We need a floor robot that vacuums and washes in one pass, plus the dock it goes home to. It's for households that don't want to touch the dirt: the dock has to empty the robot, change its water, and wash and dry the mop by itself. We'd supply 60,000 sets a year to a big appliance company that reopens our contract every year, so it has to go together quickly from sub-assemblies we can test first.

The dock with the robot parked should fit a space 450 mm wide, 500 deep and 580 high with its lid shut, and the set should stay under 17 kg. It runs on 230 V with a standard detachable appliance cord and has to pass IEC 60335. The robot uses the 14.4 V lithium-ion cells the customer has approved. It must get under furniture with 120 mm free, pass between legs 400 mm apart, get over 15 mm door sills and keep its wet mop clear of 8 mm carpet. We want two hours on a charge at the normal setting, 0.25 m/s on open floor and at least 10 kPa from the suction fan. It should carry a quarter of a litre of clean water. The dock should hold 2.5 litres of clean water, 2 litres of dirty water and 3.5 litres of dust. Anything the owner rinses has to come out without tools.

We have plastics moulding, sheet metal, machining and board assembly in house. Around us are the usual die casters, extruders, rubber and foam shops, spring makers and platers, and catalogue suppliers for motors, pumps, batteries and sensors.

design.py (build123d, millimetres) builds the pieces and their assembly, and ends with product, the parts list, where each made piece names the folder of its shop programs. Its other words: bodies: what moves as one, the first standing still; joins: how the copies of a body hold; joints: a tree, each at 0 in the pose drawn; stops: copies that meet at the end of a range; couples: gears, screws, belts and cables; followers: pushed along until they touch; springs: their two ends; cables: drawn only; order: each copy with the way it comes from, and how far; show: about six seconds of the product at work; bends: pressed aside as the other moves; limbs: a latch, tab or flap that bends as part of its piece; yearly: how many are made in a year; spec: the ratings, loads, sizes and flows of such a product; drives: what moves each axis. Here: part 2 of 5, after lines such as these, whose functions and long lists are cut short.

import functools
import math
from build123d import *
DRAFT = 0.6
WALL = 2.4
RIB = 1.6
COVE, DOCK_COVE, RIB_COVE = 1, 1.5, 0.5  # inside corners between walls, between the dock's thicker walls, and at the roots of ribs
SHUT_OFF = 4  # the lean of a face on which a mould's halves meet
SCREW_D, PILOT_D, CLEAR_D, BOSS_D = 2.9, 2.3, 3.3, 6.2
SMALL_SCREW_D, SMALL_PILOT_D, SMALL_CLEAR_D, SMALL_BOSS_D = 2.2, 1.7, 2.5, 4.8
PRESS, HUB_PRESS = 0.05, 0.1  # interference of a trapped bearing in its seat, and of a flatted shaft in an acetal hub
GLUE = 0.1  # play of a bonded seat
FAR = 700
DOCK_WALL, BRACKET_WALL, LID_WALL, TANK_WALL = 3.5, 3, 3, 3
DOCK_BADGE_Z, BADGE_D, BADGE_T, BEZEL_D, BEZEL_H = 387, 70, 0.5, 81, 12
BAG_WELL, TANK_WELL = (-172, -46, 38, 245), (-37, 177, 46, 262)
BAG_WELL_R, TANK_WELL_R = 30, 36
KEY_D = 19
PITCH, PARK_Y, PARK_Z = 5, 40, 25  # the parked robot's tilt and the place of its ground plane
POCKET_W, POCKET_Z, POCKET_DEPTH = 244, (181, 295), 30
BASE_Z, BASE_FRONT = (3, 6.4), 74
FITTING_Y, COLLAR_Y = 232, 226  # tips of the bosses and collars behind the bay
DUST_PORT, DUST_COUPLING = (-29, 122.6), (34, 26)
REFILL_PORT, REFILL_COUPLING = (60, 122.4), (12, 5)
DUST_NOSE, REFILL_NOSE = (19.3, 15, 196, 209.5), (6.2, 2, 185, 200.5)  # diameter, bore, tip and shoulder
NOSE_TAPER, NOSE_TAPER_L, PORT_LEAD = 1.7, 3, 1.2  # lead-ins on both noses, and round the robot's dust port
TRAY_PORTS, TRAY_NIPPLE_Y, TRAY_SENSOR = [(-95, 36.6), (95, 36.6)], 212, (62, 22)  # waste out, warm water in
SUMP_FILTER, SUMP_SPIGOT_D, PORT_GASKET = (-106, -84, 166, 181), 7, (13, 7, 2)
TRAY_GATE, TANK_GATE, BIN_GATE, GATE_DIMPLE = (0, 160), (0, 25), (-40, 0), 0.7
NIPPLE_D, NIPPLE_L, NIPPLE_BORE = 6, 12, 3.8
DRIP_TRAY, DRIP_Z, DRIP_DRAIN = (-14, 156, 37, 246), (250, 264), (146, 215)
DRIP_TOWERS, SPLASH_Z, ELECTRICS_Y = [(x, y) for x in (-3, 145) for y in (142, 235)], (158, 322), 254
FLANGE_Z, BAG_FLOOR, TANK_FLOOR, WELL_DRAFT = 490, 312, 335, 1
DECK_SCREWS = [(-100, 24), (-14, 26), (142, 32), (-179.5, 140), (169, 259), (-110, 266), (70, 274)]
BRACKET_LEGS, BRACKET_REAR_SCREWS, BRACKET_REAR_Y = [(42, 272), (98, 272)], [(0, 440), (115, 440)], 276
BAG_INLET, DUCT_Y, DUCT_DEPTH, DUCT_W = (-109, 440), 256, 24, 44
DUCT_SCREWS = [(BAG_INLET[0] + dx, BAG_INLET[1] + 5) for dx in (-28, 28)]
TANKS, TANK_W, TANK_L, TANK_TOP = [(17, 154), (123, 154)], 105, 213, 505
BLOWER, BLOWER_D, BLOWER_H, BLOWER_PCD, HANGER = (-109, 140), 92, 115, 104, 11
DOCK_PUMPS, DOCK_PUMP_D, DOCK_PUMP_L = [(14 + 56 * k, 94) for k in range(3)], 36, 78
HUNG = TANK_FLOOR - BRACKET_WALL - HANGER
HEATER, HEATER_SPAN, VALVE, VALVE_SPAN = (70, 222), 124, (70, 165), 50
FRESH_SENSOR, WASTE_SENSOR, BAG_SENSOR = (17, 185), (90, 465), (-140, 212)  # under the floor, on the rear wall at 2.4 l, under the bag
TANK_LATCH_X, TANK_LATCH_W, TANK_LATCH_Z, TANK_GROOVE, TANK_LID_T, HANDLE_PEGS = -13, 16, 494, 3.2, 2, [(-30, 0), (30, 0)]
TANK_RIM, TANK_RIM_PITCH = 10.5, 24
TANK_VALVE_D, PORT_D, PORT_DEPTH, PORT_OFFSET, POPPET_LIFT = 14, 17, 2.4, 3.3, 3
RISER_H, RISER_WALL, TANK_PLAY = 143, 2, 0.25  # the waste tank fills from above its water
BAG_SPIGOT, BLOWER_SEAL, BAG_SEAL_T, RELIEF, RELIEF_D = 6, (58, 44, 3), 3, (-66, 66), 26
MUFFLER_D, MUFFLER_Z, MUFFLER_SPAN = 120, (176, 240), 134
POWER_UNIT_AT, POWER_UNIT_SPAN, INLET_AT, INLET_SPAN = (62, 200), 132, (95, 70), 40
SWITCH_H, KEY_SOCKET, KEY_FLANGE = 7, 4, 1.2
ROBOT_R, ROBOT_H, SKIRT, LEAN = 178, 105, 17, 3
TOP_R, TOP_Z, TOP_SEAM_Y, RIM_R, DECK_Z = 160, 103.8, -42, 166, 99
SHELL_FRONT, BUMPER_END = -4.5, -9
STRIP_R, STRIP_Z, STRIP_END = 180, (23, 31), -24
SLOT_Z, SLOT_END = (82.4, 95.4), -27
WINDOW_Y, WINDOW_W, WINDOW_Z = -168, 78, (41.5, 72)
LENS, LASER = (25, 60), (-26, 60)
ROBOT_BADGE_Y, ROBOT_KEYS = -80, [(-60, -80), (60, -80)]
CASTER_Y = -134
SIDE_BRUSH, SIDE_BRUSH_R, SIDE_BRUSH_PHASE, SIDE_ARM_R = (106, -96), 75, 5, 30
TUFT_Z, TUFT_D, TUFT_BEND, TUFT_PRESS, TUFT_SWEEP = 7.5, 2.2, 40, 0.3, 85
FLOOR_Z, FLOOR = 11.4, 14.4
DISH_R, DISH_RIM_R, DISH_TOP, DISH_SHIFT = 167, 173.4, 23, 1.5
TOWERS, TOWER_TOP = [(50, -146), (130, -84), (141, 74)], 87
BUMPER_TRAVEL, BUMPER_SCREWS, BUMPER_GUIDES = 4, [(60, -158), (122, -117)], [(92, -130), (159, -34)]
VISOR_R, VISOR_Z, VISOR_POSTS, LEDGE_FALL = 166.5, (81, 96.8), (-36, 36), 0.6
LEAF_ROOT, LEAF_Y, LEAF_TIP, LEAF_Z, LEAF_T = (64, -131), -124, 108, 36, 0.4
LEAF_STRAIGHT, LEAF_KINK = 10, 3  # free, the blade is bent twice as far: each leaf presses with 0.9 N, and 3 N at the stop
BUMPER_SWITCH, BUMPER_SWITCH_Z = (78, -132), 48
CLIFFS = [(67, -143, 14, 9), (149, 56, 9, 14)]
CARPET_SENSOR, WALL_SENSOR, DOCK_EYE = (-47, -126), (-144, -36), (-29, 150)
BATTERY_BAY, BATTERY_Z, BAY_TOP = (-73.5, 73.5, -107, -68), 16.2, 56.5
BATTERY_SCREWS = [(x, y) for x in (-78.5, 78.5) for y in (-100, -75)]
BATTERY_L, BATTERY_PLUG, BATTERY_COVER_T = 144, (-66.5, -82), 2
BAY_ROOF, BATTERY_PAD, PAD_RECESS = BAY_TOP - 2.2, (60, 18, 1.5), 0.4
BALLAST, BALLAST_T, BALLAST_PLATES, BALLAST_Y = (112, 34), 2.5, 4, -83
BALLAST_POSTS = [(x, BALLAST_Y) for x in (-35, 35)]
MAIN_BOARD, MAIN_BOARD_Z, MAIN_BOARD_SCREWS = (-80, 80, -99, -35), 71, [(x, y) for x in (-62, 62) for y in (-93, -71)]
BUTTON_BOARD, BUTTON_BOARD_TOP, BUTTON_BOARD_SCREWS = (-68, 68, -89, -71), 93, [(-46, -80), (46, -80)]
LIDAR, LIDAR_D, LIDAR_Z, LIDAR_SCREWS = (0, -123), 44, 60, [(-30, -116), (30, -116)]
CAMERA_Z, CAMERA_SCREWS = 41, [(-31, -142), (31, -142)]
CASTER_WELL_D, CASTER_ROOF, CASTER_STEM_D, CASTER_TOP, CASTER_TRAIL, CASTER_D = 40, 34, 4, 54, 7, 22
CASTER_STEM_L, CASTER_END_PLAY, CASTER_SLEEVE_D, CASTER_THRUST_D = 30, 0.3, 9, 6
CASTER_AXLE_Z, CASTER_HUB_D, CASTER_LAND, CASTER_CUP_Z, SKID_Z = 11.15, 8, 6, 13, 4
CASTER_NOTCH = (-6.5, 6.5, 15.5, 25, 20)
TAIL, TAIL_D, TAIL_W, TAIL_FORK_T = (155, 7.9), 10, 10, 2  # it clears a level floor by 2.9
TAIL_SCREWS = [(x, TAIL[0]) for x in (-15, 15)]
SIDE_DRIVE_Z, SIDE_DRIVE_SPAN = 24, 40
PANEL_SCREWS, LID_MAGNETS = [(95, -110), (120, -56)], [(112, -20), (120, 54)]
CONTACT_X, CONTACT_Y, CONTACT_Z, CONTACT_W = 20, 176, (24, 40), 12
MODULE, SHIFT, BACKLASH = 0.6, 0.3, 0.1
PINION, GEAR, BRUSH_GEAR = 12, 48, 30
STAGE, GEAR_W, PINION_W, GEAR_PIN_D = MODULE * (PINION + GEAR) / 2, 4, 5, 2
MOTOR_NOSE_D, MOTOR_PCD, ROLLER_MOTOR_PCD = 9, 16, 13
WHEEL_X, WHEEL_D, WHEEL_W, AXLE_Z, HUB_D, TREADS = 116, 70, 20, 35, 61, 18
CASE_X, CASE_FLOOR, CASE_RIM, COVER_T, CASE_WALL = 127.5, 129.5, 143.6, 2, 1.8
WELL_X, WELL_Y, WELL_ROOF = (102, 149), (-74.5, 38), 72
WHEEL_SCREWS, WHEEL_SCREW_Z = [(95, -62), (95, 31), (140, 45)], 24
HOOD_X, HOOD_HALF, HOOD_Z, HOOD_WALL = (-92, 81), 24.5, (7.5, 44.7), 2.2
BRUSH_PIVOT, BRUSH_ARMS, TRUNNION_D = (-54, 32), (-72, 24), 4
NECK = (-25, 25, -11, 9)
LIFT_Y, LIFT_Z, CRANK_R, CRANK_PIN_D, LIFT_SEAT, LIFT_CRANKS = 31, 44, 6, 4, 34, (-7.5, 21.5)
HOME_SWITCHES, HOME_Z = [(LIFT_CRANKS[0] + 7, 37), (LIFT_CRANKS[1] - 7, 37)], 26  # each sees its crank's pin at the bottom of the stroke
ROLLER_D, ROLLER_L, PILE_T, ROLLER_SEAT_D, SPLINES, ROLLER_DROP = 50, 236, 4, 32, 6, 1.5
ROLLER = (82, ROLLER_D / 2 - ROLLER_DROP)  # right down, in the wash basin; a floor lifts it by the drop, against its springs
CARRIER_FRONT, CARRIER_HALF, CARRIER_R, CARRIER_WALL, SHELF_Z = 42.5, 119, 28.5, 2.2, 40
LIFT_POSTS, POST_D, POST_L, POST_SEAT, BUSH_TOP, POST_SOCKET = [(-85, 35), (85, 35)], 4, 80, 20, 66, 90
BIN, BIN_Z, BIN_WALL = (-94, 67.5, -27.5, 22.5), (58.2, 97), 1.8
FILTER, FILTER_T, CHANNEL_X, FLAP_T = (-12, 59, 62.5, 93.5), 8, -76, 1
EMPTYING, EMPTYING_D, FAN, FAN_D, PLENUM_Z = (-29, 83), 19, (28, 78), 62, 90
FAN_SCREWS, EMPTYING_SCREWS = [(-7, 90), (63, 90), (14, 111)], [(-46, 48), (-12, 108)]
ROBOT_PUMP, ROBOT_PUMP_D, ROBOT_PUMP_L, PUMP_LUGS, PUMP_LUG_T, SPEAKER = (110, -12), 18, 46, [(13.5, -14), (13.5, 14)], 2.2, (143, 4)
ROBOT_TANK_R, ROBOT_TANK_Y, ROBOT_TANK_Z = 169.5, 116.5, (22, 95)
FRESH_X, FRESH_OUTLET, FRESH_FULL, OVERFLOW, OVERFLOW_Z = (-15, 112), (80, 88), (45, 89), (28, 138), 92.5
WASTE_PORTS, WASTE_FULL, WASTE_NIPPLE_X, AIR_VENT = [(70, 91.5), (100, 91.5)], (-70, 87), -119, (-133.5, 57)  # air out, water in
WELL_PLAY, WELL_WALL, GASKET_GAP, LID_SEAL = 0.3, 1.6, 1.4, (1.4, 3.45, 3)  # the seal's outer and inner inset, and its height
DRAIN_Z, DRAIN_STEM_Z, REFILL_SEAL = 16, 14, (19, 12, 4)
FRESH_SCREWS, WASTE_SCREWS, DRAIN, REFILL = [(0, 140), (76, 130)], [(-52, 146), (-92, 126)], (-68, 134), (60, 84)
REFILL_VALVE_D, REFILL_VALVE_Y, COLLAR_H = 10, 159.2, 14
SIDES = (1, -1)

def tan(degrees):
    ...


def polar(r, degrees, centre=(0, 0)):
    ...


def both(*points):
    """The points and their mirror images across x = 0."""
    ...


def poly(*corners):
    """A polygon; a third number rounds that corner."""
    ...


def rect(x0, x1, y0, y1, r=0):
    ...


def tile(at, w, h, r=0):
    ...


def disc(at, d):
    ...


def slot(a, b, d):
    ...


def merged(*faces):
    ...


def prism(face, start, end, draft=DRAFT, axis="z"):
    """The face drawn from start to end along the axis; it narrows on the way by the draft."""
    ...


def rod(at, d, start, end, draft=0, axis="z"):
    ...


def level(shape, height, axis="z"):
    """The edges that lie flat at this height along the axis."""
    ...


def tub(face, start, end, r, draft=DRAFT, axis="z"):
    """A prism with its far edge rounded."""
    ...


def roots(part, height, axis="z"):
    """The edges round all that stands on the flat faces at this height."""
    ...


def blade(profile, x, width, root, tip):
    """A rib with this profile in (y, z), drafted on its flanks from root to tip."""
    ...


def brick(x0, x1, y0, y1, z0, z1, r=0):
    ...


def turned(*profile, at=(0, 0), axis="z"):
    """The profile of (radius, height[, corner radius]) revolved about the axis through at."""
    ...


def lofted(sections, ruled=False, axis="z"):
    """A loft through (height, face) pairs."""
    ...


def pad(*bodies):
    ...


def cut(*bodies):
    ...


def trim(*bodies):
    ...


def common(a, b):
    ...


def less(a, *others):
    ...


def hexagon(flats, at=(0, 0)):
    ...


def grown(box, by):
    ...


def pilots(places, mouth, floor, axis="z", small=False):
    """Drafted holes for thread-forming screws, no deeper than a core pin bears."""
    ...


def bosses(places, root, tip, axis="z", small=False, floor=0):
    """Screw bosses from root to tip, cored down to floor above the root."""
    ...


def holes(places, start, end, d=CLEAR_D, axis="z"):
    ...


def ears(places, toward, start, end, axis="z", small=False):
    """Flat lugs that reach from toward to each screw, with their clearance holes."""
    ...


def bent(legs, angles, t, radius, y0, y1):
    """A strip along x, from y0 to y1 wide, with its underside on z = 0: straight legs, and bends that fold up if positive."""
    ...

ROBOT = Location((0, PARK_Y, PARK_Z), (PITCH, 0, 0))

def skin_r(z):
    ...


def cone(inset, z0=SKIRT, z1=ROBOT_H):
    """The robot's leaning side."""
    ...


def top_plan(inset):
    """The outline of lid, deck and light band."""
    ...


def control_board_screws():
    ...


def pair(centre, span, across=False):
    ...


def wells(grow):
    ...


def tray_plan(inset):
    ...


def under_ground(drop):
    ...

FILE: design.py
def basin_plan(y, grow):
    """The basin under the roller, with the gutter that the warm water runs in by."""
    half, width, feed, r = ROLLER_L / 2 + 2 + grow, 16 + grow, TRAY_PORTS[1][0], 3 + grow
    return poly((-half, y - width, r), (half, y - width, r), (half, y + width, r), (feed + 6 + grow, y + width), (feed + 6 + grow, 180 + grow, r),
                (feed - 6 - grow, 180 + grow, r), (feed - 6 - grow, y + width), (-half, y + width, r))


def make_wash_tray():
    floor = BASE_Z[1]
    roller, drain = [(ROBOT * Location(p)).position for p in ((0, *ROLLER), (*DRAIN, DRAIN_STEM_Z - 0.02))]
    low = roller.Z - ROLLER_D / 2
    bed, rim, weir = low - 1.2, low + 2.3, -ROLLER_L / 2 - 3  # the rim is low enough to pull the robot off with its roller down
    with BuildPart() as part:
        pad(prism(tray_plan(0), 45, floor, 1))
        trim(under_ground(0.3))
        pad([common(prism(tray_plan(0), 45, floor, 1), prism(tile((x, 190), 18, 20), 30, z + 7.5, 3)) for x, z in TRAY_PORTS])  # the rim rises at the two ports
        cut(prism(tray_plan(WALL), 45, floor + WALL, 1))
        cut([rod(p, d, 185, 200, 0, "y") for p, d in zip(TRAY_PORTS, (SUMP_SPIGOT_D, NIPPLE_BORE))])
        pad(prism(basin_plan(roller.Y, 2), rim, floor + WALL, -1.5))
        cut(prism(basin_plan(roller.Y, 0), rim, bed, 1.5), prism(basin_plan(roller.Y, 0), bed - 2.2, floor, -1.5))
        cut(prism(tile((weir, roller.Y), 8, 20), rim, rim - 1, 1.5), prism(tile((weir, roller.Y), 8, 1.6), rim - 1, bed, 1.5))  # overflow, and the slit that empties the basin
        pad([prism(tile((16 * k, roller.Y), 1.6, 10), bed, low + 0.6, 0) for k in range(-7, 8)])  # scrubbing ribs
        cam = poly((drain.Y - 9, floor + 1), (drain.Y + 3, floor + 1), (drain.Y + 2.6, drain.Z + 2.6 * tan(PITCH)), (drain.Y - 2, drain.Z - 2 * tan(PITCH)), (drain.Y - 8.6, drain.Z - 3))
        pad(blade(cam, drain.X, 3.2, floor + 1, drain.Z + 1))  # lifts the stem of the robot's drain valve by 2
        pad(prism(tile((drain.X, drain.Y - 3), 18, 1.8), drain.Z - 7, floor + WALL, -DRAFT))
    return part.part


def sump_room():
    return prism(rect(*grown(SUMP_FILTER, -1.6), 1.4), BASE_Z[1] + WALL, TRAY_PORTS[0][1] + 4, 1)


def make_sump_filter():
    """A hood on the tray's floor: waste water enters by the comb at its foot and leaves by the spigot, which plugs into the tray's wall."""
    floor, port, back = BASE_Z[1] + WALL, TRAY_PORTS[0], SUMP_FILTER[3]
    with BuildPart() as part:
        pad(prism(rect(*SUMP_FILTER, 3), floor, port[1] + 5.6, 1))
        pad(common(rod(port, SUMP_SPIGOT_D + 0.32, back - 1, 200, DRAFT, "y"), prism(tray_plan(0.1), 45, BASE_Z[1], 1)))
        cut(sump_room(), rod(port, 4.2, back - 3, 200, -DRAFT, "y"))
        cut([prism(tile((port[0] + 2.5 * k, back - 7.5), 1.1, 20), floor, floor + 3, 0) for k in range(-3, 4)])
    return part.part


def make_port_gasket():
    """Closed-cell foam, squeezed by a third; tray and waste tank slide down past it."""
    return foam_ring(*PORT_GASKET)


def make_drip_tray():
    """It hangs under all hose joints; its rear wall parts them from the power unit and the control board, which it carries."""
    (x0, x1, _, back), (low, rim), (foot, top) = DRIP_TRAY, DRIP_Z, SPLASH_Z
    face = poly((x0 + 1, foot), (x1 - 1, foot), (x1, low), (x1 - 1, top), (x0 + 1, top), (x0, low))
    section = poly((back, foot), (back, top), (back - 2.2, top), (back - 3, low), (back - 2.1, foot))
    with BuildPart() as part:
        pad(prism(rect(*DRIP_TRAY[:3], back - 1), low, rim, 1))
        pad(common(prism(face, back - 5, back + 1, 0, "y"), prism(section, x0 - 1, x1 + 1, 0, "x")))
        cut(tub(rect(x0 + 2.2, x1 - 2.2, DRIP_TRAY[2] + 2.2, back - 3, 2), rim, low + WALL, COVE, 1))
        cove = poly((back - 1, low + 1), (back - 6, low + 1), (back - 6, low), (back - 3, low, COVE), (back - 2.97, low - 3), (back - 1, low - 3))
        pad(prism(cove, x0 + 0.5, x1 - 0.5, 0, "x"), [rod(p, 10, HUNG, low + 1, -DRAFT) for p in DRIP_TOWERS], rod(DRIP_DRAIN, NIPPLE_D + 0.2, low, low - NIPPLE_L, DRAFT))
        fillet(roots(part, low + WALL) + roots(part, low), RIB_COVE)
        pad([blade(poly((back - 2, low), (back - 40, low), (back - 2, low - 40)), x, 2, low, low - 40) for x in (20, 110)])
        cut([rod(p, 6.4, HUNG - 2.2, low, -DRAFT) for p in DRIP_TOWERS], rod(DRIP_DRAIN, NIPPLE_BORE, low - NIPPLE_L, low + WALL, -DRAFT))
        holes(DRIP_TOWERS, HUNG - 3, HUNG)
        bosses(control_board_screws() + pair(POWER_UNIT_AT, POWER_UNIT_SPAN), back, ELECTRICS_Y, "y")
    return part.part


def blower_screws():
    return [polar(BLOWER_PCD / 2, 90 + 72 * k, BLOWER) for k in range(5)]


def plumbing_screws():
    pumps = [p for at in DOCK_PUMPS for p in pair(at, DOCK_PUMP_D + 10)]
    return pumps + pair(HEATER, HEATER_SPAN) + pair(VALVE, VALVE_SPAN, True)


def tank_nipples():
    return [(x, y - PORT_OFFSET) for x, y in TANKS]


def tank_guides():
    """Wedges that lead each tank onto its port: at both ends, at the outer side, and between the tanks."""
    def wedge(half, direction):
        foot = half - (TANK_TOP - TANK_FLOOR) * tan(WELL_DRAFT) + TANK_PLAY
        profile = poly((foot, TANK_FLOOR), (foot + 8 * tan(WELL_DRAFT), TANK_FLOOR + 8), (foot + 2.8, TANK_FLOOR + 32), (foot + 3.3, TANK_FLOOR + 32), (foot + 3.3, TANK_FLOOR))
        return blade(profile, 0, 2.2, TANK_FLOOR, TANK_FLOOR + 32).rotate(Axis.Z, direction)

    ends = [wedge(TANK_L / 2, a).moved(Pos(x + 8 * s, y)) for (x, y), s in zip(TANKS, (-1, 1)) for a in (0, 180)]
    return ends + [wedge(TANK_W / 2, a).moved(Pos(x, y + 55 * s)) for x, y in TANKS for s in SIDES for a in (90, -90)]


def make_tank_bracket():
    flange, floors = FLANGE_Z + WALL, (BAG_FLOOR, TANK_FLOOR)
    leg_y = TANK_WELL[2] + 4
    with BuildPart() as part:
        pad(prism(top_plan(9.5), FLANGE_Z, flange, 0))
        pad([tub(w, flange, z - BRACKET_WALL, DOCK_COVE + BRACKET_WALL, WELL_DRAFT) for w, z in zip(wells(BRACKET_WALL), floors)])
        fillet(roots(part, FLANGE_Z), WALL / 2)
        pad([rod(p, BOSS_D, BRACKET_REAR_Y, TANK_WELL[3] - 1, -DRAFT, "y") for p in BRACKET_REAR_SCREWS],
            [rod(p, BOSS_D, DUCT_Y, BAG_WELL[3] - 1, -DRAFT, "y") for p in DUCT_SCREWS])
        cut([tub(w, flange, z, DOCK_COVE, WELL_DRAFT) for w, z in zip(wells(0), floors)])
        pad([prism(tile((BLOWER[0] + dx, BLOWER[1]), RIB, 150, 0.6), BAG_FLOOR, BAG_FLOOR + 6, DRAFT) for dx in (-28, 28)])
        fillet(roots(part, BAG_FLOOR), RIB_COVE)
        holes(BRACKET_REAR_SCREWS, BRACKET_REAR_Y, BRACKET_REAR_Y - 11, PILOT_D, "y")
        holes(DUCT_SCREWS, DUCT_Y, DUCT_Y - 9.5, PILOT_D, "y")
        holes([BAG_INLET], BAG_WELL[3] - 5, DUCT_Y, DUST_COUPLING[1] + 0.4, "y")
        holes(DECK_SCREWS, FLANGE_Z, flange)
        holes([(133, 27), (-60, 24)], FLANGE_Z, flange, 8)  # leads of key board and light strip
        holes([BLOWER] + [polar(15, 60 * k, BLOWER) for k in range(6)], BAG_FLOOR - BRACKET_WALL, BAG_FLOOR, 11)
        holes([BAG_SENSOR], BAG_FLOOR - BRACKET_WALL, BAG_FLOOR, 5)
        holes([RELIEF], BAG_FLOOR - BRACKET_WALL, BAG_FLOOR, RELIEF_D + GLUE)
        pad(tank_guides())
        # each tank's port: a cup for the seal and a hose nipple; a pointed pin lifts the fresh tank's poppet
        under, cup = TANK_FLOOR - BRACKET_WALL, TANK_FLOOR - PORT_DEPTH
        pad([rod(p, PORT_D + 5, under, cup - WALL, DRAFT) for p in TANKS], [rod(p, NIPPLE_D + 0.2, under, under - 13, DRAFT) for p in tank_nipples()])
        holes(TANKS, cup, TANK_FLOOR, PORT_D)
        cut([rod((x, y + s * TANK_GATE[1]), 12, TANK_FLOOR, TANK_FLOOR - GATE_DIMPLE, 45) for (x, y), s in zip(TANKS, (-1, 1))])  # take the vestiges of the tanks' gates
        cut([rod(p, NIPPLE_BORE, under - 13, cup, DRAFT) for p in tank_nipples()])
        pad(turned((0, cup), (1.25, cup), (1.18, TANK_FLOOR + POPPET_LIFT - 1), (0.6, TANK_FLOOR + POPPET_LIFT), (0, TANK_FLOOR + POPPET_LIFT), at=TANKS[0]))
        bosses(blower_screws() + pair(BLOWER, MUFFLER_SPAN, True), BAG_FLOOR - BRACKET_WALL, BAG_FLOOR - BRACKET_WALL - HANGER)
        bosses(plumbing_screws() + DRIP_TOWERS, TANK_FLOOR - BRACKET_WALL, HUNG)
        pad([prism(rect(x - 7, x + 7, leg_y, leg_y + 3), TANK_FLOOR - 2, z - 6, DRAFT) for x, z in BRACKET_LEGS])
        bosses(BRACKET_LEGS, leg_y + 1, POCKET_DEPTH + DOCK_WALL, "y", floor=1)
    return part.part


def make_blower_housing():
    """A cup round the blower; its air leaves through foam and the holes in the step."""
    (low, step), top, r = MUFFLER_Z, BAG_FLOOR - BRACKET_WALL, MUFFLER_D / 2
    inner, outer = WALL / 2, 1.5 * WALL
    with BuildPart() as part:
        pad(turned((0, low), (33, low, outer), (34, step, inner), (r - 1, step, outer), (r, top), (r - WALL, top),
                   (r - 1 - WALL, step + WALL, inner), (34 - WALL, step + WALL, outer), (33 - WALL, low + WALL, inner), (0, low + WALL)))
        lug = top - HANGER
        pad([less(prism(slot(p, (0, 0), 7), lug - WALL, lug, 0), rod((0, 0), 2 * r - 3, 0, FAR)) for p in pair((0, 0), MUFFLER_SPAN, True)])
        holes(pair((0, 0), MUFFLER_SPAN, True), lug - WALL, lug)
        holes([polar(45, 20 * k) for k in range(18)], step, step + WALL, 11)
        holes([(0, 0)], low, low + WALL, 12)
    return part.part


MUFFLER_FOAM = (111, 64, 6)


def foam_ring(outside, bore, t):
    with BuildPart() as part:
        with BuildSketch():
            Circle(outside / 2)
            Circle(bore / 2, mode=Mode.SUBTRACT)
        extrude(amount=t)
    return part.part


def make_blower_foam():
    return foam_ring(*MUFFLER_FOAM)


def make_blower_seal():
    return foam_ring(*BLOWER_SEAL)


def tank_plan(inset, groove=TANK_GROOVE):
    """Each end has a groove for the lid's hook."""
    x, y, big, little, half = TANK_W / 2 - inset, TANK_L / 2 - inset, TANK_WELL_R - 1 - inset, 8 - inset, TANK_LATCH_W / 2 + 3 + inset
    notch = [(TANK_LATCH_X - half, y), (TANK_LATCH_X - half + 1, y - groove), (TANK_LATCH_X + half - 1, y - groove), (TANK_LATCH_X + half, y)] if groove else []
    end = [(-x, y, little), *notch, (x, y, big)]
    return poly(*end, *[(c[0], -c[1], *c[2:]) for c in end[::-1]])


def make_dock_tank():
    """Fresh and waste tank are one moulding, turned end for end."""
    with BuildPart() as part:
        pad(tub(tank_plan(0), TANK_TOP, TANK_FLOOR, TANK_WALL, WELL_DRAFT))
        cut(tub(tank_plan(TANK_WALL), TANK_TOP, TANK_FLOOR + TANK_WALL, DOCK_COVE, WELL_DRAFT))
        pad(rod((0, 0), 18, TANK_FLOOR + TANK_WALL, TANK_FLOOR + 8, DRAFT))
        fillet(roots(part, TANK_FLOOR + TANK_WALL), COVE)
        holes([(0, 0)], TANK_FLOOR, TANK_FLOOR + 8, TANK_VALVE_D + GLUE)
        pad([prism(tile((TANK_LATCH_X, s * (TANK_L / 2 - TANK_GROOVE)), TANK_LATCH_W + 1, 2.4), TANK_TOP, TANK_LATCH_Z, WELL_DRAFT) for s in SIDES])  # ledges for the hooks
    return part.part


def make_riser():
    """Bonded into the waste tank's floor: the water falls from its top, and can't run back."""
    return foam_ring(TANK_VALVE_D, TANK_VALVE_D - 2 * RISER_WALL, RISER_H)


def make_tank_lid():
    """Two hollows for the fingers lie under the handle; a hook at each end carries the full tank."""
    top, face, catch = TANK_TOP + TANK_LID_T, TANK_L / 2 - TANK_GROOVE + 1.35, TANK_LATCH_Z - 0.15
    grips = [(-36, 36, s * 4, s * 80) for s in SIDES]
    with BuildPart() as part:
        pad(prism(tank_plan(0, 0), TANK_TOP, top, 0))
        pad(prism(tank_plan(TANK_WALL + 0.2), TANK_TOP, TANK_TOP - 3, 0))
        cut(tub(tank_plan(TANK_RIM + RIB, 0), TANK_TOP - 3, TANK_TOP, COVE, 0))
        ties = [tile((0, TANK_RIM_PITCH * k), TANK_W, RIB) for k in range(-3, 4)] + [tile((x, 0), RIB, TANK_L) for x in (-33, 7, 24)]
        pockets = tank_plan(TANK_WALL + 1.8).cut(tank_plan(TANK_RIM, 0), *ties)  # cross ribs tie the lip to a rib inside it
        cut([tub(f, TANK_TOP - 3, TANK_TOP, RIB_COVE, 0) for f in pockets.faces()])
        pad([tub(rect(*g, 16), top, top - 22, COVE + TANK_LID_T, 3) for g in grips])
        fillet(roots(part, TANK_TOP), COVE)
        cut([tub(rect(g[0] + 2, g[1] - 2, min(g[2:]) + 2, max(g[2:]) - 2, 14), top, top - 20, COVE, 3) for g in grips])
        for s in SIDES:
            hook = [(0.15, TANK_TOP), (1.85, TANK_TOP), (1.6, catch - 7), (0.3, catch - 7), (0.2, catch - 4.5), (-1.1, catch - 0.8), (-1.1, catch), (0, catch)]
            pad(blade(poly(*[(s * (face + y), z) for y, z in hook]), TANK_LATCH_X, TANK_LATCH_W, TANK_TOP, catch - 7))
            cut(brick(TANK_LATCH_X - TANK_LATCH_W / 2, TANK_LATCH_X + TANK_LATCH_W / 2, s * (face + 0.15), s * (face - 1.6), TANK_TOP, top))
        holes([(0, 92)], TANK_TOP, top, 2)  # vent
        holes(HANDLE_PEGS, TANK_TOP, top, 3.2)
    return part.part


def make_tank_handle():
    with BuildPart() as part:
        with BuildSketch():
            RectangleRounded(90, 48, 2)
            with Locations(pair((0, 0), 68, True)):
                RectangleRounded(72, 40, 12, mode=Mode.SUBTRACT)
        extrude(amount=WALL)
        fillet(part.faces().sort_by(Axis.Z)[-1].edges(), 1)
        pad([rod(p, 3, 0, -1.6) for p in HANDLE_PEGS])
    return part.part


def make_port_seal():
    """The tank's weight presses its lip down by a fifth of its height."""
    r = PORT_D / 2 + 0.15
    with BuildPart() as part:
        pad(turned((5.3, -PORT_DEPTH), (r, -PORT_DEPTH), (r, 0), (7, 0), (6.7, 0.6), (5.6, 0.6), (5.3, 0)))
    return part.part


def coupling(port, sizes, nose):
    """A soft nozzle in the bay's wall. Its tapered nose finds the robot's port while the wheels are still on the chocks, and seals on the bore."""
    (outer, bore), (d, passage, tip, shoulder) = sizes, nose
    r, room = 1.025 * outer / 2, 0.97 * bore / 2
    with BuildPart() as part:
        pad(turned((passage / 2, tip), (d / 2 - NOSE_TAPER, tip), (d / 2, tip + NOSE_TAPER_L), (d / 2, shoulder - 1), (r, shoulder + 2), (r, COLLAR_Y), (outer / 2 + 2, COLLAR_Y),
                   (outer / 2 + 2, COLLAR_Y + 2), (room, COLLAR_Y + 2), (room, shoulder + 5), (passage / 2, shoulder), at=port, axis="y"))
    return part.part


def make_dust_coupling():
    return coupling(DUST_PORT, DUST_COUPLING, DUST_NOSE)


def make_refill_coupling():
    return coupling(REFILL_PORT, REFILL_COUPLING, REFILL_NOSE)


def make_dust_duct():
    with BuildPart() as part:
        pad(prism(slot(DUST_PORT, BAG_INLET, DUCT_W), DUCT_Y + 2.2, DUCT_Y + DUCT_DEPTH, 1.5, "y"))
        fillet(part.faces().sort_by(Axis.Y)[-1].edges(), 6)
        cut(prism(slot(DUST_PORT, BAG_INLET, DUCT_W - 4), DUCT_Y + 2.2, DUCT_Y + DUCT_DEPTH - 6, 1.5, "y"),
            prism(slot(DUST_PORT, BAG_INLET, DUCT_W - 4.8), DUCT_Y + DUCT_DEPTH - 6, DUCT_Y + DUCT_DEPTH - 2, 32, "y"))
    return part.part


def make_duct_plate():
    bore, back = DUST_COUPLING[1], DUCT_Y + 2.2
    with BuildPart() as part:
        pad(prism(slot(DUST_PORT, BAG_INLET, DUCT_W), DUCT_Y, back, 0, "y"))
        pad(prism(slot(DUST_PORT, BAG_INLET, DUCT_W - 4.4) - slot(DUST_PORT, BAG_INLET, DUCT_W - 7), back, back + 1.5, 0, "y"))
        ears(DUCT_SCREWS, lambda p: BAG_INLET, DUCT_Y, back, "y")
        for port, tip in ((DUST_PORT, COLLAR_Y - 6), (BAG_INLET, BAG_WELL[3] - BAG_SPIGOT)):
            pad(rod(port, bore, tip, DUCT_Y, -DRAFT, "y"))
            cut(rod(port, bore - 4, tip, back, -DRAFT, "y"))
    return part.part


CONTACT_KINK = 5  # free, the blade is bent twice as far: it stands 1.7 further out, and presses with 1.5 N
DOCK_CONTACT = dict(legs=(9, 13, 15.3, 9, 10), angles=(CONTACT_KINK, 90 - CONTACT_KINK, -90, -90), t=0.4, radius=1, y0=-5, y1=5)
DOCK_CONTACT_HOLE = (4.5, 0)


def make_dock_contact():
    with BuildPart() as part:
        pad(bent(**DOCK_CONTACT))
        holes([DOCK_CONTACT_HOLE], 0, 1)
    return part.part


# ================================================================ robot, outside
def ahead_of(y):
    return brick(-FAR, FAR, -FAR, y, -10, 200)


def behind(y):
    return brick(-FAR, FAR, y, FAR, -10, 200)

def bin_well(grow):
    box = grown(BIN, 0.8 + grow)
    return prism(poly((box[0], box[2], 6 + grow), (box[1], box[2], 6 + grow), (box[1], BIN[3] + 3), (box[0], BIN[3] + 3)), DECK_Z + WALL, BIN_Z[0] - grow, DRAFT)


def well_mouth():
    """All ahead of the open back of the bin's well, which leans for the mould's shut-off."""
    edge = [(MOUTH_Y + (z - FILTER[3]) * tan(SHUT_OFF), z) for z in (0, ROBOT_H)]
    return prism(poly((-FAR, 0), *edge, (-FAR, ROBOT_H)), -FAR, FAR, 0, "x")


def dish_notch():
    """The room for the chassis's rim in the shell's two cheeks."""
    return common(rod((0, DISH_SHIFT), 2 * DISH_RIM_R + 1, DISH_TOP + 0.5, 0, -SHUT_OFF), ahead_of(0))


def shell_body(inset):
    body = common(cone(inset, SKIRT - min(inset, 1), ROBOT_H - inset), behind(SHELL_FRONT + inset))
    ends = [e for e in body.edges() if e.bounding_box().size.Z > 50 and abs(e.center().Y - SHELL_FRONT - inset) < 0.01]
    return body.fillet(6 - inset, ends)


def robot_pump_screws():
    return [(ROBOT_PUMP[0] + x, ROBOT_PUMP[1] + y) for x, y in PUMP_LUGS]


def post_bores(play):
    """A round hole for one guide post, and a slot for the other."""
    return [disc(LIFT_POSTS[0], POST_D + play), slot(*pair(LIFT_POSTS[1], 1.2), POST_D + play)]


def shell_ports():
    """Dust port, refill port, the docking receiver's eye and the exhaust slots, in (x, z)."""
    return [disc(EMPTYING, EMPTYING_D), disc(REFILL, REFILL_VALVE_D), disc((DOCK_EYE[0], 52), 7), *[tile((5 + 6 * k, 62), 2.5, 24, 1) for k in range(7)]]


def make_upper_shell():
    deck_top, mouth = DECK_Z + WALL, MOUTH_Y
    with BuildPart() as part:
        pad(shell_body(0))
        fillet([e for e in part.faces().sort_by(Axis.Z)[-1].edges() if e.center().Y > SHELL_FRONT + 0.1], 2.2)
        cut(rod((0, 0), 2 * RIM_R, ROBOT_H, deck_top, 20))
        cut(less(shell_body(WALL), rod((0, 0), 2 * (RIM_R + 2), ROBOT_H, DECK_Z, 10)))
        cut(common(rod((0, 0), 2 * RIM_R, 0, DECK_Z, DRAFT), ahead_of(0)), dish_notch())
        pad(rod((0, 0), 2 * RIM_R - 0.8, DECK_Z, deck_top), common(rod((0, 0), 2 * RIM_R + 1.6, DECK_Z, deck_top), behind(SHELL_FRONT)))
        finger = (disc((0, 0), 2 * RIM_R - 3) - disc((0, 0), 2 * TOP_R - 8)).intersect(poly((0, 0), polar(250, 21), polar(250, 42))).face()
        cut([prism(f, DECK_Z, deck_top, 0) for f in (finger, finger.mirror(Plane.YZ))])  # finger holds under the lid; the speaker sounds through them
        # under the top panel and lid
        pad(common(bin_well(2.2), well_mouth()))
        pad(prism(rect(MOUTH[0] + 2, MOUTH[1] - 2, mouth - 0.2, mouth + 2), DECK_Z, FILTER[3] + 0.5, DRAFT))  # backs the gasket's top
        cut(common(bin_well(0), well_mouth()), prism(rect(*grown(NECK, 3), 3), BIN_Z[0] - 3, BIN_Z[0], 0))
        pad([prism(rect(x - 1, x + 1, BIN[2] - 2, BIN[2]), BIN_Z[1] - 3, BIN_Z[0], -DRAFT) for x in (-40, 0, 50)])  # press the bin on its gasket
        cut(rod(BIN_GATE, 10, BIN_Z[0], BIN_Z[0] - GATE_DIMPLE, 45))  # takes the vestige of the bin's gate
        holes(ROBOT_KEYS, DECK_Z, deck_top, KEY_D + 2 * KEY_FLANGE + 0.8)
        pad([rod(p, 9, DECK_Z, DECK_Z - 5.6, DRAFT) for p in both(*PANEL_SCREWS)], [rod(p, 13, DECK_Z, DECK_Z - 5.8, DRAFT) for p in both(*LID_MAGNETS)])
        cut([rod(p, 5.5, deck_top, deck_top - 6, DRAFT) for p in both(*PANEL_SCREWS)], [rod(p, 9.4, deck_top, deck_top - 3.2, 0) for p in both(*LID_MAGNETS)])
        holes(both(*PANEL_SCREWS), DECK_Z - 6, DECK_Z, SMALL_CLEAR_D)
        holes(both(*LID_MAGNETS), deck_top - 6, deck_top, 6.1)
        pad([common(prism(slot((0.95 * x, 0.95 * y), (1.1 * x, 1.1 * y), 2), DECK_Z, TOWER_TOP + 3), cone(1)) for x, y in both(TOWERS[-1])])  # bridge the finger holds
        bosses(both(*TOWERS), DECK_Z, TOWER_TOP)
        bosses(FAN_SCREWS, DECK_Z, PLENUM_Z + 1.8)
        cut(prism(waste_plan(WELL_PLAY, True), DECK_Z, deck_top, 0))
        bosses(EMPTYING_SCREWS + pair(SPEAKER, 36, True) + [WALL_SENSOR], DECK_Z, 90)
        bosses(BUTTON_BOARD_SCREWS, DECK_Z, BUTTON_BOARD_TOP, small=True)
        pad([rod(p, 8, DECK_Z, POST_SOCKET, DRAFT) for p in LIFT_POSTS])
        cut([rod(p, 4.4, deck_top, FLOOR + POST_L + 2.2, DRAFT) for p in LIFT_POSTS])
        cut([prism(f, POST_SOCKET, FLOOR + POST_L + 0.2) for f in post_bores(0.4)])
        # the back
        seats = [tile(p, CONTACT_W + 1, CONTACT_Z[1] - CONTACT_Z[0] + 2) for p in both((CONTACT_X, sum(CONTACT_Z) / 2))]
        pad([less(prism(f, 170, CONTACT_Y, 0, "y"), cone(1)) for f in seats])
        cut([prism(f, CONTACT_Y, 190, 0, "y") for f in seats], [prism(f, 155, 190, 0, "y") for f in shell_ports()],
            [prism(tile(p, CONTACT_W + 1, 2), 165, 190, 0, "y") for p in both((CONTACT_X, CONTACT_Z[1] - 0.6))])
        dust_port = part.faces().filter_by(GeomType.CYLINDER).sort_by_distance((EMPTYING[0], skin_r(EMPTYING[1]), EMPTYING[1]))[0]
        chamfer(dust_port.edges().filter_by(GeomType.BSPLINE).sort_by(Axis.Y)[-1], PORT_LEAD)
    return part.part


def window_recess(grow):
    low, high = WINDOW_Z
    rows = [(-180, rect(*grown((-WINDOW_W / 2 - 11, WINDOW_W / 2 + 11, low - 11, high + 4.5), grow), 9 + grow)),
            (WINDOW_Y + grow, rect(*grown((-WINDOW_W / 2, WINDOW_W / 2, low, high), grow), 5 + grow))]
    return lofted(rows, True, "y")


def make_bumper():
    low, lip = SKIRT + 2, ROBOT_H - WALL
    section = [(skin_r(low), low), (skin_r(ROBOT_H), ROBOT_H - LEDGE_FALL, 2.6), (RIM_R + 1, ROBOT_H), (RIM_R, lip + 0.2), (skin_r(lip) - WALL, lip - 0.2), (skin_r(low) - WALL, low)]
    with BuildPart() as part:
        pad(turned(*section))
        pad(common(turned((VISOR_R, VISOR_Z[0]), (173.5, VISOR_Z[0] - LEDGE_FALL), (173, VISOR_Z[1] + LEDGE_FALL), (VISOR_R, VISOR_Z[1])), ahead_of(SLOT_END + 2)))
        cut(behind(BUMPER_END), prism(rect(-FAR, STRIP_END, 0, STRIP_Z[1], 3), -FAR, FAR, 0, "x"))
        mouth = turned((VISOR_R - 0.5, SLOT_Z[0] + LEDGE_FALL), (175, SLOT_Z[0] - 0.1), (175, SLOT_Z[1] + 0.1), (VISOR_R - 0.5, SLOT_Z[1] - LEDGE_FALL))
        cut(common(mouth, prism(rect(-FAR, SLOT_END, SLOT_Z[0] - 0.5, SLOT_Z[1] + 0.5, 3), -FAR, FAR, 0, "x")))  # lidar slot
        pad(less(common(window_recess(2), cone(1)), brick(-FAR, FAR, -FAR, 0, 0, STRIP_Z[1])))
        cut(window_recess(0), prism(rect(*grown((-WINDOW_W / 2, WINDOW_W / 2, *WINDOW_Z), -2), 3), WINDOW_Y - 1, WINDOW_Y + 3, 0, "y"))
        # screw blocks, the pushers of the leaf springs and the flags of the switches
        inner = [prism(rect(x - 3, x + 3, STRIP_Z[1], STRIP_Z[1] + 8), y + 3, -180, -DRAFT, "y") for x, y in both(*BUMPER_SCREWS)]
        inner += [prism(tile(p, 1.8, 8), LEAF_Y - LEAF_T - (LEAF_TIP - 3 - LEAF_ROOT[0] - LEAF_STRAIGHT) * tan(LEAF_KINK) + 0.15, -180, -DRAFT, "y") for p in both((LEAF_TIP - 3, LEAF_Z + 7))]
        inner += [prism(tile(p, RIB, 7), BUMPER_SWITCH[1] - 14, -180, -DRAFT, "y") for p in both((BUMPER_SWITCH[0] + 5, BUMPER_SWITCH_Z + 4))]
        pad([common(s, cone(1, STRIP_Z[1])) for s in inner])
        holes(both(*BUMPER_SCREWS), STRIP_Z[1], STRIP_Z[1] + 9, PILOT_D)
    return part.part


def make_bumper_strip():
    low, top = STRIP_Z
    with BuildPart() as part:
        pad(turned((STRIP_R - 2.4, low), (STRIP_R, low, 1.2), (STRIP_R - 0.3, top, 1.5), (173, top), (173, top - 2), (STRIP_R - 2.6, top - 2)))
        trim(prism(rect(-FAR, STRIP_END - 0.3, 0, top, 3), -FAR, FAR, 0, "x"))
        tabs = [slot(p, (p[0] * 1.06, p[1] * 1.06), 8) for p in both(*BUMPER_SCREWS)]
        tabs += [rect(x - 5.5, x + 5.5, y + 5.5, y - 30, 3) for x, y in both(BUMPER_GUIDES[0])] + [rect(x - math.copysign(5.5, x), 1.15 * x, y - 10, y + 5.5, 3) for x, y in both(BUMPER_GUIDES[1])]
        tabs += [(disc((0, 0), 360) - disc((0, 0), 332)).intersect(rect(-FAR, FAR, -FAR, -104)).face()]
        pad([common(prism(f, top - 2, top, 0), rod((0, 0), 350, 0, 50)) for f in tabs])
        holes(both(*BUMPER_SCREWS), top - 2, top)
        cut([prism(slot((x, y - 0.2), (x, y - BUMPER_TRAVEL + 0.2), 5), top - 2, top, 0) for x, y in both(*BUMPER_GUIDES)])
    return part.part


def make_camera_window():
    with BuildPart() as part:
        pad(prism(rect(*grown((-WINDOW_W / 2, WINDOW_W / 2, *WINDOW_Z), -0.2), 5), WINDOW_Y - 1.2, WINDOW_Y, 0, "y"),
            prism(rect(*grown((-WINDOW_W / 2, WINDOW_W / 2, *WINDOW_Z), -2.2), 3), WINDOW_Y, WINDOW_Y + 0.8, 0, "y"))
        cut([rod(p, d, WINDOW_Y - 1.2, WINDOW_Y - 0.6, 30, "y") for p, d in ((LENS, 17), (LASER, 8))])
        pad(rod(LENS, 8, WINDOW_Y - 0.6, WINDOW_Y - 1, 30, "y"))
    return part.part


def make_lidar_window():
    with BuildPart() as part:
        low, high = VISOR_Z
        pad(turned((VISOR_R - 2.3, low), (VISOR_R, low), (VISOR_R - 0.17, high), (VISOR_R - 2.13, high)))
        cut(behind(SLOT_END + 2))
        ribs = [rect(polar(VISOR_R, a - 90)[0] - 0.8, polar(VISOR_R, a - 90)[0] + 0.8, polar(VISOR_R - 1.2, a - 90)[1], polar(VISOR_R + 5, a - 90)[1]) for a in VISOR_POSTS]
        pad([prism(f, SLOT_Z[0] + 0.7, SLOT_Z[1] - 0.7, DRAFT) for f in ribs])
    return part.part


def make_top_panel():
    under = DECK_Z + WALL
    with BuildPart() as part:
        pad(rod((0, 0), 2 * TOP_R, under, TOP_Z))
        chamfer(part.faces().sort_by(Axis.Z)[-1].edges(), 0.6)
        cut(behind(TOP_SEAM_Y - 0.4))
        cut(rod((0, ROBOT_BADGE_Y), BADGE_D + 0.4, TOP_Z - BADGE_T, TOP_Z))
        holes(ROBOT_KEYS, under, TOP_Z, KEY_D + 0.6)
        bosses(both(*PANEL_SCREWS), under, under - 6, small=True)
    return part.part


def make_top_lid():
    under = DECK_Z + WALL
    with BuildPart() as part:
        pad(rod((0, 0), 2 * TOP_R, under, TOP_Z))
        chamfer(part.faces().sort_by(Axis.Z)[-1].edges(), 0.6)
        cut(ahead_of(TOP_SEAM_Y + 0.4))
        pad([rod(p, 9, under, under - 3) for p in both(*LID_MAGNETS)])
        holes(both(*LID_MAGNETS), under - 3, under, 6.1)
    return part.part


def make_side_brush():
    """The hub with its three arms; z = 0 is the tufts' level."""
    arm = poly((0, -2.3), (SIDE_ARM_R, -2), (SIDE_ARM_R, 2), (0, 2.3))
    with BuildPart() as part:
        pad(turned((0, -0.5), (3, -0.5), (3.2, -2.4), (8, -2.4), (10, 0), (8.5, 2), (5, 2), (4.8, 6), (0, 6)))
        pad([prism(arm, 0, h, 12).rotate(Axis.Z, 120 * k - 90) for k in range(3) for h in (2, -2)])
        cut(rod((0, 0), 6, -0.5, -3, -3), prism(hexagon(5), 1.5, 6, 0))
        holes([(0, 0)], -1, 2, SMALL_CLEAR_D)
        cut([make_tuft().rotate(Axis.Z, 120 * k) for k in range(3)])
    return part.part


@functools.cache
def make_tuft():
    """As the floor bends it: it dives from its arm, and its end lies pressed on the floor all the way round."""
    root, drop = -SIDE_ARM_R - 4, TUFT_Z - TUFT_D / 2 + TUFT_PRESS
    run = math.sqrt(drop * (4 * TUFT_BEND - drop))
    with BuildPart() as part:
        with BuildLine(Plane.YZ):
            Line((8 - SIDE_ARM_R, 0), (root, 0))
            TangentArc((root, 0), (root - run / 2, -drop / 2), tangent=(-1, 0))
            TangentArc((root - run, -drop), (root - run / 2, -drop / 2), tangent=(1, 0))
            Line((root - run, -drop), (-SIDE_BRUSH_R, -drop))
        with BuildSketch(Plane.XZ.offset(SIDE_ARM_R - 8)):
            Circle(TUFT_D / 2)
        sweep()
    return part.part


# ================================================================ chassis
def dish(inset):
    top = DISH_TOP + 3 * inset
    return turned((0, FLOOR_Z + inset), (DISH_R - inset / 2, FLOOR_Z + inset, inset), (DISH_RIM_R - 0.8 * inset, 20 + inset / 4, inset), (DISH_RIM_R - 0.8 * inset, top), (0, top), at=(0, DISH_SHIFT))


def brush_stands():
    """The middle of each saddle in which the brush housing swings."""
    return [(BRUSH_ARMS[0] - 5.5, BRUSH_PIVOT[0]), (BRUSH_ARMS[1] + 5.5, BRUSH_PIVOT[0])]


def lift_screws():
    return [p for x in (LIFT_CRANKS[0] - 18, LIFT_CRANKS[1] + 18) for p in pair((x, LIFT_Y), 16.4, True)]


def side_drive_screws():
    return both(*pair(SIDE_BRUSH, SIDE_DRIVE_SPAN))


def posts(places, tip, small=False):
    """Bosses too tall for their pilot's pin: they are cored from below as well."""
    d = SMALL_BOSS_D if small else BOSS_D + 0.4
    pad([rod(p, d, tip, FLOOR, -DRAFT) for p in places])
    pilots(places, tip, tip - 10, small=small)
    cut([rod(p, d - 2.4, FLOOR_Z, tip - 12, DRAFT) for p in places])


def make_chassis():
    caster, cover = (0, CASTER_Y), (BATTERY_BAY[0] - 10, BATTERY_BAY[1] + 10, BATTERY_BAY[2] - 3, BATTERY_BAY[3] + 3)
    roller_well = (-CARRIER_HALF - 6.5, CARRIER_HALF + 6.5, CARRIER_FRONT - 1, ROLLER[0] + CARRIER_R + 1.5)
    plug_bay = (roller_well[0] - 5, roller_well[0] + 4, ROLLER[0] - 9, ROLLER[0] + 9)
    tail = (-TAIL_W / 2 - 1, TAIL_W / 2 + 1, TAIL[0] - 6, TAIL[0] + 6)
    cliffs = [tile((s * x, y), w, h) for x, y, w, h in CLIFFS for s in SIDES]
    with BuildPart() as part:
        pad(dish(0))
        cut(dish(FLOOR - FLOOR_Z))
        # raised rooms: battery bay, caster well, the roller's splash wall, the towers to the upper shell
        pad(tub(rect(*grown(BATTERY_BAY, 2.6), 5), FLOOR, BAY_TOP, 1.5 * COVE), prism(rect(*grown(cover, 2.2), 6), FLOOR, BATTERY_Z + WALL, DRAFT))
        fillet(roots(part, BATTERY_Z + WALL), COVE)
        pad(tub(disc(caster, CASTER_WELL_D + 4.4), FLOOR, CASTER_ROOF + WALL, COVE + 2.2), rod(caster, CASTER_SLEEVE_D, CASTER_ROOF, CASTER_TOP, DRAFT),
            prism(rect(*grown(roller_well, 2.4), 6).intersect(rect(-FAR, FAR, 52, FAR)).face(), FLOOR, 42, DRAFT),
            prism(rect(*grown(plug_bay, 2.4), 4.4), FLOOR, 42, DRAFT), prism(rect(*grown(tail, 2.2), 3), FLOOR, FLOOR + 2, DRAFT),
            [rod(p, 10, TOWER_TOP, FLOOR, -DRAFT) for p in both(*TOWERS)])
        fillet(roots(part, FLOOR) + roots(part, CASTER_ROOF + WALL), COVE)
        fillet(level(part, roller_well[3] + 2.4, "y"), COVE)
        cut(tub(rect(*grown(BATTERY_BAY, 0.4), 3), BATTERY_Z, BAY_ROOF, COVE),
            tub(disc(caster, CASTER_WELL_D), FLOOR_Z, CASTER_ROOF, COVE), rod(caster, CASTER_STEM_D + 0.1, CASTER_ROOF, CASTER_TOP, -DRAFT),
            prism(rect(*plug_bay, 2), FLOOR_Z, 45, -DRAFT), prism(rect(*tail, 1), FLOOR_Z, FLOOR - 0.5, DRAFT),
            prism(rect(*roller_well, 4), FLOOR_Z, 45, -DRAFT), [rod(p, 6.4, TOWER_TOP - 2.2, FLOOR_Z, -DRAFT) for p in both(*TOWERS)])
        cut(prism(tile(middle(BATTERY_BAY), BATTERY_PAD[0] + 2, BATTERY_PAD[1] + 2, 3), BAY_ROOF, BAY_ROOF + PAD_RECESS, 45))
        holes(both(*TOWERS), TOWER_TOP - 3, TOWER_TOP)
        # openings
        cut([brick(s * WELL_X[0], s * WELL_X[1], *WELL_Y, 0, 30, 2) for s in SIDES], brick(HOOD_X[0] - 4, 97.5, -43, 20.5, 0, 30, 2),
            [rod(p, 15, 0, 16) for p in both(SIDE_BRUSH)], rod(CARPET_SENSOR, 13, 0, 16),
            [prism(slot((x, y), (1.1 * x, 1.1 * y), 7), FLOOR_Z, DISH_TOP, DRAFT) for x, y in both(*BUMPER_SCREWS)], prism(tile(BATTERY_PLUG, 7 + GLUE, 10 + GLUE), BAY_TOP - 3, BAY_TOP, 0))
        holes(FRESH_SCREWS + WASTE_SCREWS, FLOOR_Z, FLOOR)
        # the fresh tank's overflow and the air pump's outlet open under the robot
        holes([OVERFLOW], FLOOR_Z, FLOOR, 11.6)
        pad(rod(AIR_VENT, 4.4, FLOOR, FLOOR + 8, DRAFT))
        cut(rod(AIR_VENT, 2.2, FLOOR + 8, FLOOR_Z, -DRAFT))
        # the drain valve's stem hides from thresholds in a groove, which the wash tray's cam enters from behind
        groove = (DRAIN[0], DRAIN[1] - 7), (DRAIN[0], ROBOT_R)
        pad(common(prism(merged(disc(DRAIN, 18.4), slot(*groove, 12)), FLOOR, DRAIN_Z + 1, DRAFT), dish(1)))
        cut(rod(DRAIN, 14.4, DRAIN_Z + 1, FLOOR_Z, -DRAFT), prism(slot(*groove, 8), FLOOR_Z, DRAIN_STEM_Z + 1, DRAFT))
        pad([brick(s * x - w / 2 - 1.4, s * x + w / 2 + 1.4, y - h / 2 - 1.4, y + h / 2 + 1.4, FLOOR, FLOOR + 3) for x, y, w, h in CLIFFS for s in SIDES])
        cut([prism(f, FLOOR, FLOOR + 3, 0) for f in cliffs], [prism(tile((s * x, y), w - 3, h - 3), FLOOR_Z, FLOOR, 0) for x, y, w, h in CLIFFS for s in SIDES])
        # bosses
        bosses(both(*WHEEL_SCREWS), FLOOR, WHEEL_SCREW_Z)
        bosses(side_drive_screws(), FLOOR, SIDE_DRIVE_Z)
        cut(tub(rect(*grown(cover, 0.3), 4.3), FLOOR_Z, BATTERY_Z, RIB_COVE))
        pad([rod(p, BOSS_D, ROBOT_TANK_Z[0] - 0.5, FLOOR, -DRAFT) for p in TAIL_SCREWS])
        pilots(TAIL_SCREWS, FLOOR_Z, ROBOT_TANK_Z[0] - 2)
        posts(lift_screws(), LIFT_SEAT, small=True)
        posts(both(LEAF_ROOT), LEAF_Z)
        pad([prism(tile(p, 1.8, 9.8), LEAF_Z + 10, FLOOR, -DRAFT) for p in both((LEAF_ROOT[0] + 7, LEAF_Y + 5))])  # the leaf springs bend over these
        bosses(MAIN_BOARD_SCREWS, BAY_TOP, MAIN_BOARD_Z)
        posts(LIDAR_SCREWS, LIDAR_Z)
        posts(CAMERA_SCREWS + [DOCK_EYE], CAMERA_Z)
        posts(both(BUMPER_SWITCH), BUMPER_SWITCH_Z)
        pad([rod(p, BOSS_D, BATTERY_Z, BATTERY_Z + 11, DRAFT) for p in BATTERY_SCREWS])
        pilots(BATTERY_SCREWS, BATTERY_Z, BATTERY_Z + 9)
        ballast_top, guide_top = BAY_TOP + BALLAST_T * BALLAST_PLATES, STRIP_Z[1] + 0.2
        pad([rod(p, 5.4, BAY_TOP, ballast_top - 0.2, DRAFT) for p in BALLAST_POSTS],
            [[rod(p, 7, STRIP_Z[1] - 2.1, FLOOR, -DRAFT), rod(p, 4.6, STRIP_Z[1] - 2.1, guide_top)] for p in both(*BUMPER_GUIDES)])
        pilots(BALLAST_POSTS, ballast_top, BAY_TOP - 0.8)
        pilots(both(*BUMPER_GUIDES), guide_top, FLOOR)
        pad([rod(p, 8.4, FLOOR, POST_SEAT, DRAFT) for p in LIFT_POSTS])
        holes(LIFT_POSTS, FLOOR, POST_SEAT, POST_D - 0.04)
        # the brush housing's saddles
        saddle_top = BRUSH_PIVOT[1] + TRUNNION_D / 2 + 0.15
        pad([prism(tile(p, 2.6, 14), saddle_top, FLOOR, -DRAFT) for p in brush_stands()])
        posts([q for p in brush_stands() for q in pair(p, 14, True)], saddle_top)
        cut([prism(slot(BRUSH_PIVOT, (BRUSH_PIVOT[0], 50), TRUNNION_D + 0.25), x - 3, x + 3, 0, "x") for x, _ in brush_stands()])
        # ribs
        pad([prism(rect(s * 48, s * 78, LIFT_Y + 5, LIFT_Y + 7), FLOOR, FLOOR + 14, DRAFT) for s in SIDES], prism(rect(-20, 34, LIFT_Y + 5, LIFT_Y + 7), FLOOR, FLOOR + 10, DRAFT))
        bosses(HOME_SWITCHES, FLOOR, HOME_Z)
    return part.part


BATTERY_COVER = (BATTERY_BAY[0] - 9.7, BATTERY_BAY[1] + 9.7, BATTERY_BAY[2] - 2.7, BATTERY_BAY[3] + 2.7)


def make_battery_cover():
    with BuildPart() as part:
        with BuildSketch():
            add(rect(*BATTERY_COVER, 4))
            with Locations(BATTERY_SCREWS):
                Circle(CLEAR_D / 2, mode=Mode.SUBTRACT)
        extrude(amount=BATTERY_COVER_T)
    return part.part


BALLAST_HOLES = [((x, 0), 6) for x, _ in BALLAST_POSTS]
STRAP, STRAP_HOLES = (23, 7), [((x, 0), CLEAR_D) for x in (-7, 7)]


def make_battery_pad():
    """Self-adhesive foam in the bay's roof, squeezed by a third: it presses the battery onto the cover, and keeps knocks off the plug."""
    with BuildPart() as part:
        with BuildSketch():
            RectangleRounded(*BATTERY_PAD[:2], 2)
        extrude(amount=BATTERY_PAD[2])
    return part.part


def make_ballast_plate():
    with BuildPart() as part:
        with BuildSketch():
            RectangleRounded(*BALLAST, 4)
            with Locations([p for p, _ in BALLAST_HOLES]):
                Circle(BALLAST_HOLES[0][1] / 2, mode=Mode.SUBTRACT)
        extrude(amount=BALLAST_T)
    return part.part


def make_pivot_strap():
    with BuildPart() as part:
        with BuildSketch():
            RectangleRounded(*STRAP, 2)
            with Locations([p for p, _ in STRAP_HOLES]):
                Circle(CLEAR_D / 2, mode=Mode.SUBTRACT)
        extrude(amount=1)
    return part.part


LEAF_FOOT, LEAF_BEND, LEAF_RISE, LEAF_BLADE, LEAF_HOLE = 9, 1.6, 1, 8, (4, 0)
LEAF = dict(legs=(LEAF_FOOT, LEAF_RISE + LEAF_BLADE), angles=(90,), t=LEAF_T, radius=LEAF_BEND, y0=-4, y1=4)
LEAF_ARM = dict(legs=(LEAF_STRAIGHT, LEAF_TIP - LEAF_ROOT[0] - LEAF_STRAIGHT), angles=(LEAF_KINK,), t=LEAF_T, radius=LEAF_BEND, y0=-LEAF_BLADE / 2, y1=LEAF_BLADE / 2)


def leaf_spring(side):
    """A foot, bent up into a blade that runs along y."""
    with BuildPart() as part:
        pad(bent(**LEAF))
        x, z = LEAF_FOOT + LEAF_BEND, LEAF_BEND + LEAF_T + LEAF_RISE
        along = Plane((x + LEAF_T, 0, z + LEAF_BLADE / 2), x_dir=(0, -side, 0), z_dir=(-1, 0, 0))
        pad([s.moved(along.location) for s in bent(**LEAF_ARM)])
        holes([LEAF_HOLE], 0, 1)
    return part.part


def make_leaf_spring_right():
    return leaf_spring(1)


def make_leaf_spring_left():
    return leaf_spring(-1)


ROBOT_CONTACT = dict(legs=(14.3, 6), angles=(90,), t=0.4, radius=0.8, y0=-CONTACT_W / 2, y1=CONTACT_W / 2)


def make_robot_contact():
    with BuildPart() as part:
        pad(bent(**ROBOT_CONTACT))
    return part.part


def make_caster_fork():
    """The cup stays inside the chassis; its two cheeks are skids that lead a threshold's edge under the roller."""
    top, axle, low = CASTER_ROOF - 0.8, (CASTER_TRAIL, CASTER_AXLE_Z), CASTER_CUP_Z
    hub, bore = CASTER_TOP - CASTER_STEM_L, CASTER_STEM_D - HUB_PRESS
    skid = prism(poly((-16.4, top - 1), (-16.4, low + 2), (-1.5, SKID_Z, 3), (10, SKID_Z, 3), (16.4, low + 2), (16.4, top - 1)), -10, 10, 0, "x")
    with BuildPart() as part:
        pad(rod((0, 0), CASTER_WELL_D - 2, low, top, 1))
        cut(rod((0, 0), CASTER_WELL_D - 5.6, low, top - 2, 1))
        pad([common(prism(rect(s * 6.3, s * 8, -25, 25), SKID_Z - 1, top, -DRAFT), skid) for s in SIDES])
        pad(rod((0, 0), CASTER_THRUST_D, top, CASTER_ROOF), rod((0, 0), CASTER_HUB_D, top, hub, DRAFT))
        cut(rod((0, 0), bore, hub, hub + CASTER_LAND), rod((0, 0), bore, hub + CASTER_LAND, CASTER_ROOF, -DRAFT))  # grips the stem, behind a drafted lead
        cut(rod(axle, 3, -9, 9, 0, "x"), prism(rect(*CASTER_NOTCH[:4]), low, CASTER_NOTCH[4], DRAFT))
    return part.part


def make_caster_roller():
    r = CASTER_D / 2
    with BuildPart() as part:
        pad(turned((1.62, -6), (3.4, -6), (3.6, -1.2), (r - 3, -1.2), (r - 2.8, -5.5), (r - 1, -5.5), (r, -1), (r, 1), (r - 1, 5.5), (r - 2.8, 5.5), (r - 3, 1.2), (3.6, 1.2), (3.4, 6), (1.62, 6)))
    return part.part


def make_tail_fork():
    """Its roller carries the tail up the dock's ramp, and when the nose climbs a threshold."""
    (y, z), under, inner = TAIL, FLOOR_Z - TAIL_FORK_T, TAIL_W / 2 + 0.3
    cheek = poly((y - 8, under), (y - 1.5, z - 2.8), (y + 1.5, z - 2.8), (y + 8, under))
    with BuildPart() as part:
        pad(prism(tile((0, y), 39, 17, 4), FLOOR_Z, under, DRAFT), [blade(cheek, s * (inner + 1.5), 3, under, z - 3) for s in SIDES])
        cut(prism(tile((0, y), 2 * inner, TAIL_D + 1.4), under, FLOOR_Z, 0))
        holes(TAIL_SCREWS, under, FLOOR_Z)
        holes([TAIL], -10, 10, GEAR_PIN_D - 0.04, "x")
    return part.part


def make_tail_roller():
    r, half, bore = TAIL_D / 2, TAIL_W / 2, GEAR_PIN_D / 2 + 0.1
    with BuildPart() as part:
        pad(turned((bore, -half), (r - 0.4, -half, 1), (r, 0), (r - 0.4, half, 1), (bore, half)))
        cut([prism(disc((0, 0), TAIL_D - 3.4) - disc((0, 0), 4.4), s * half, s * (half - 3.5), 1) for s in SIDES])
    return part.part


# ================================================================ wheel module
TRAIN = [(-k * STAGE, AXLE_Z) for k in range(4)]  # output, second gear, first gear, motor
GEAR_ROOM = MODULE * (GEAR / 2 + 1) + 0.8
CASE_TOP = AXLE_Z + GEAR_ROOM + CASE_WALL
DROP_SWITCH_Z = CASE_TOP + 12.4  # the switch hangs from its lug, below the spring, and sees the lever with the wheel down
BEARING_X = CASE_X - 4.5  # inner face of the output bearing
ARM_ENDS = (WELL_X[0] + 0.3, WELL_X[1] - 0.3)


def case_outline(grow):
    return merged(slot(TRAIN[0], TRAIN[2], 2 * (GEAR_ROOM + grow)), slot(TRAIN[2], TRAIN[3], 2 * (11.5 + grow)))


def motor_screws(centre):
    return pair(centre, MOTOR_PCD, True)


def gear_case(outline, screws, back, floor, rim):
    """A back plate, a wall round the gears, and bosses for the cover."""
    pad(prism(outline(CASE_WALL), back, floor, 0, "x"), prism(outline(CASE_WALL), floor, rim, 1, "x"), [rod(p, SMALL_BOSS_D + 0.6, back, rim, 1, "x") for p in screws])
    cut(prism(outline(0), rim, floor, 1, "x"))
    pilots(screws, rim, floor, "x", small=True)
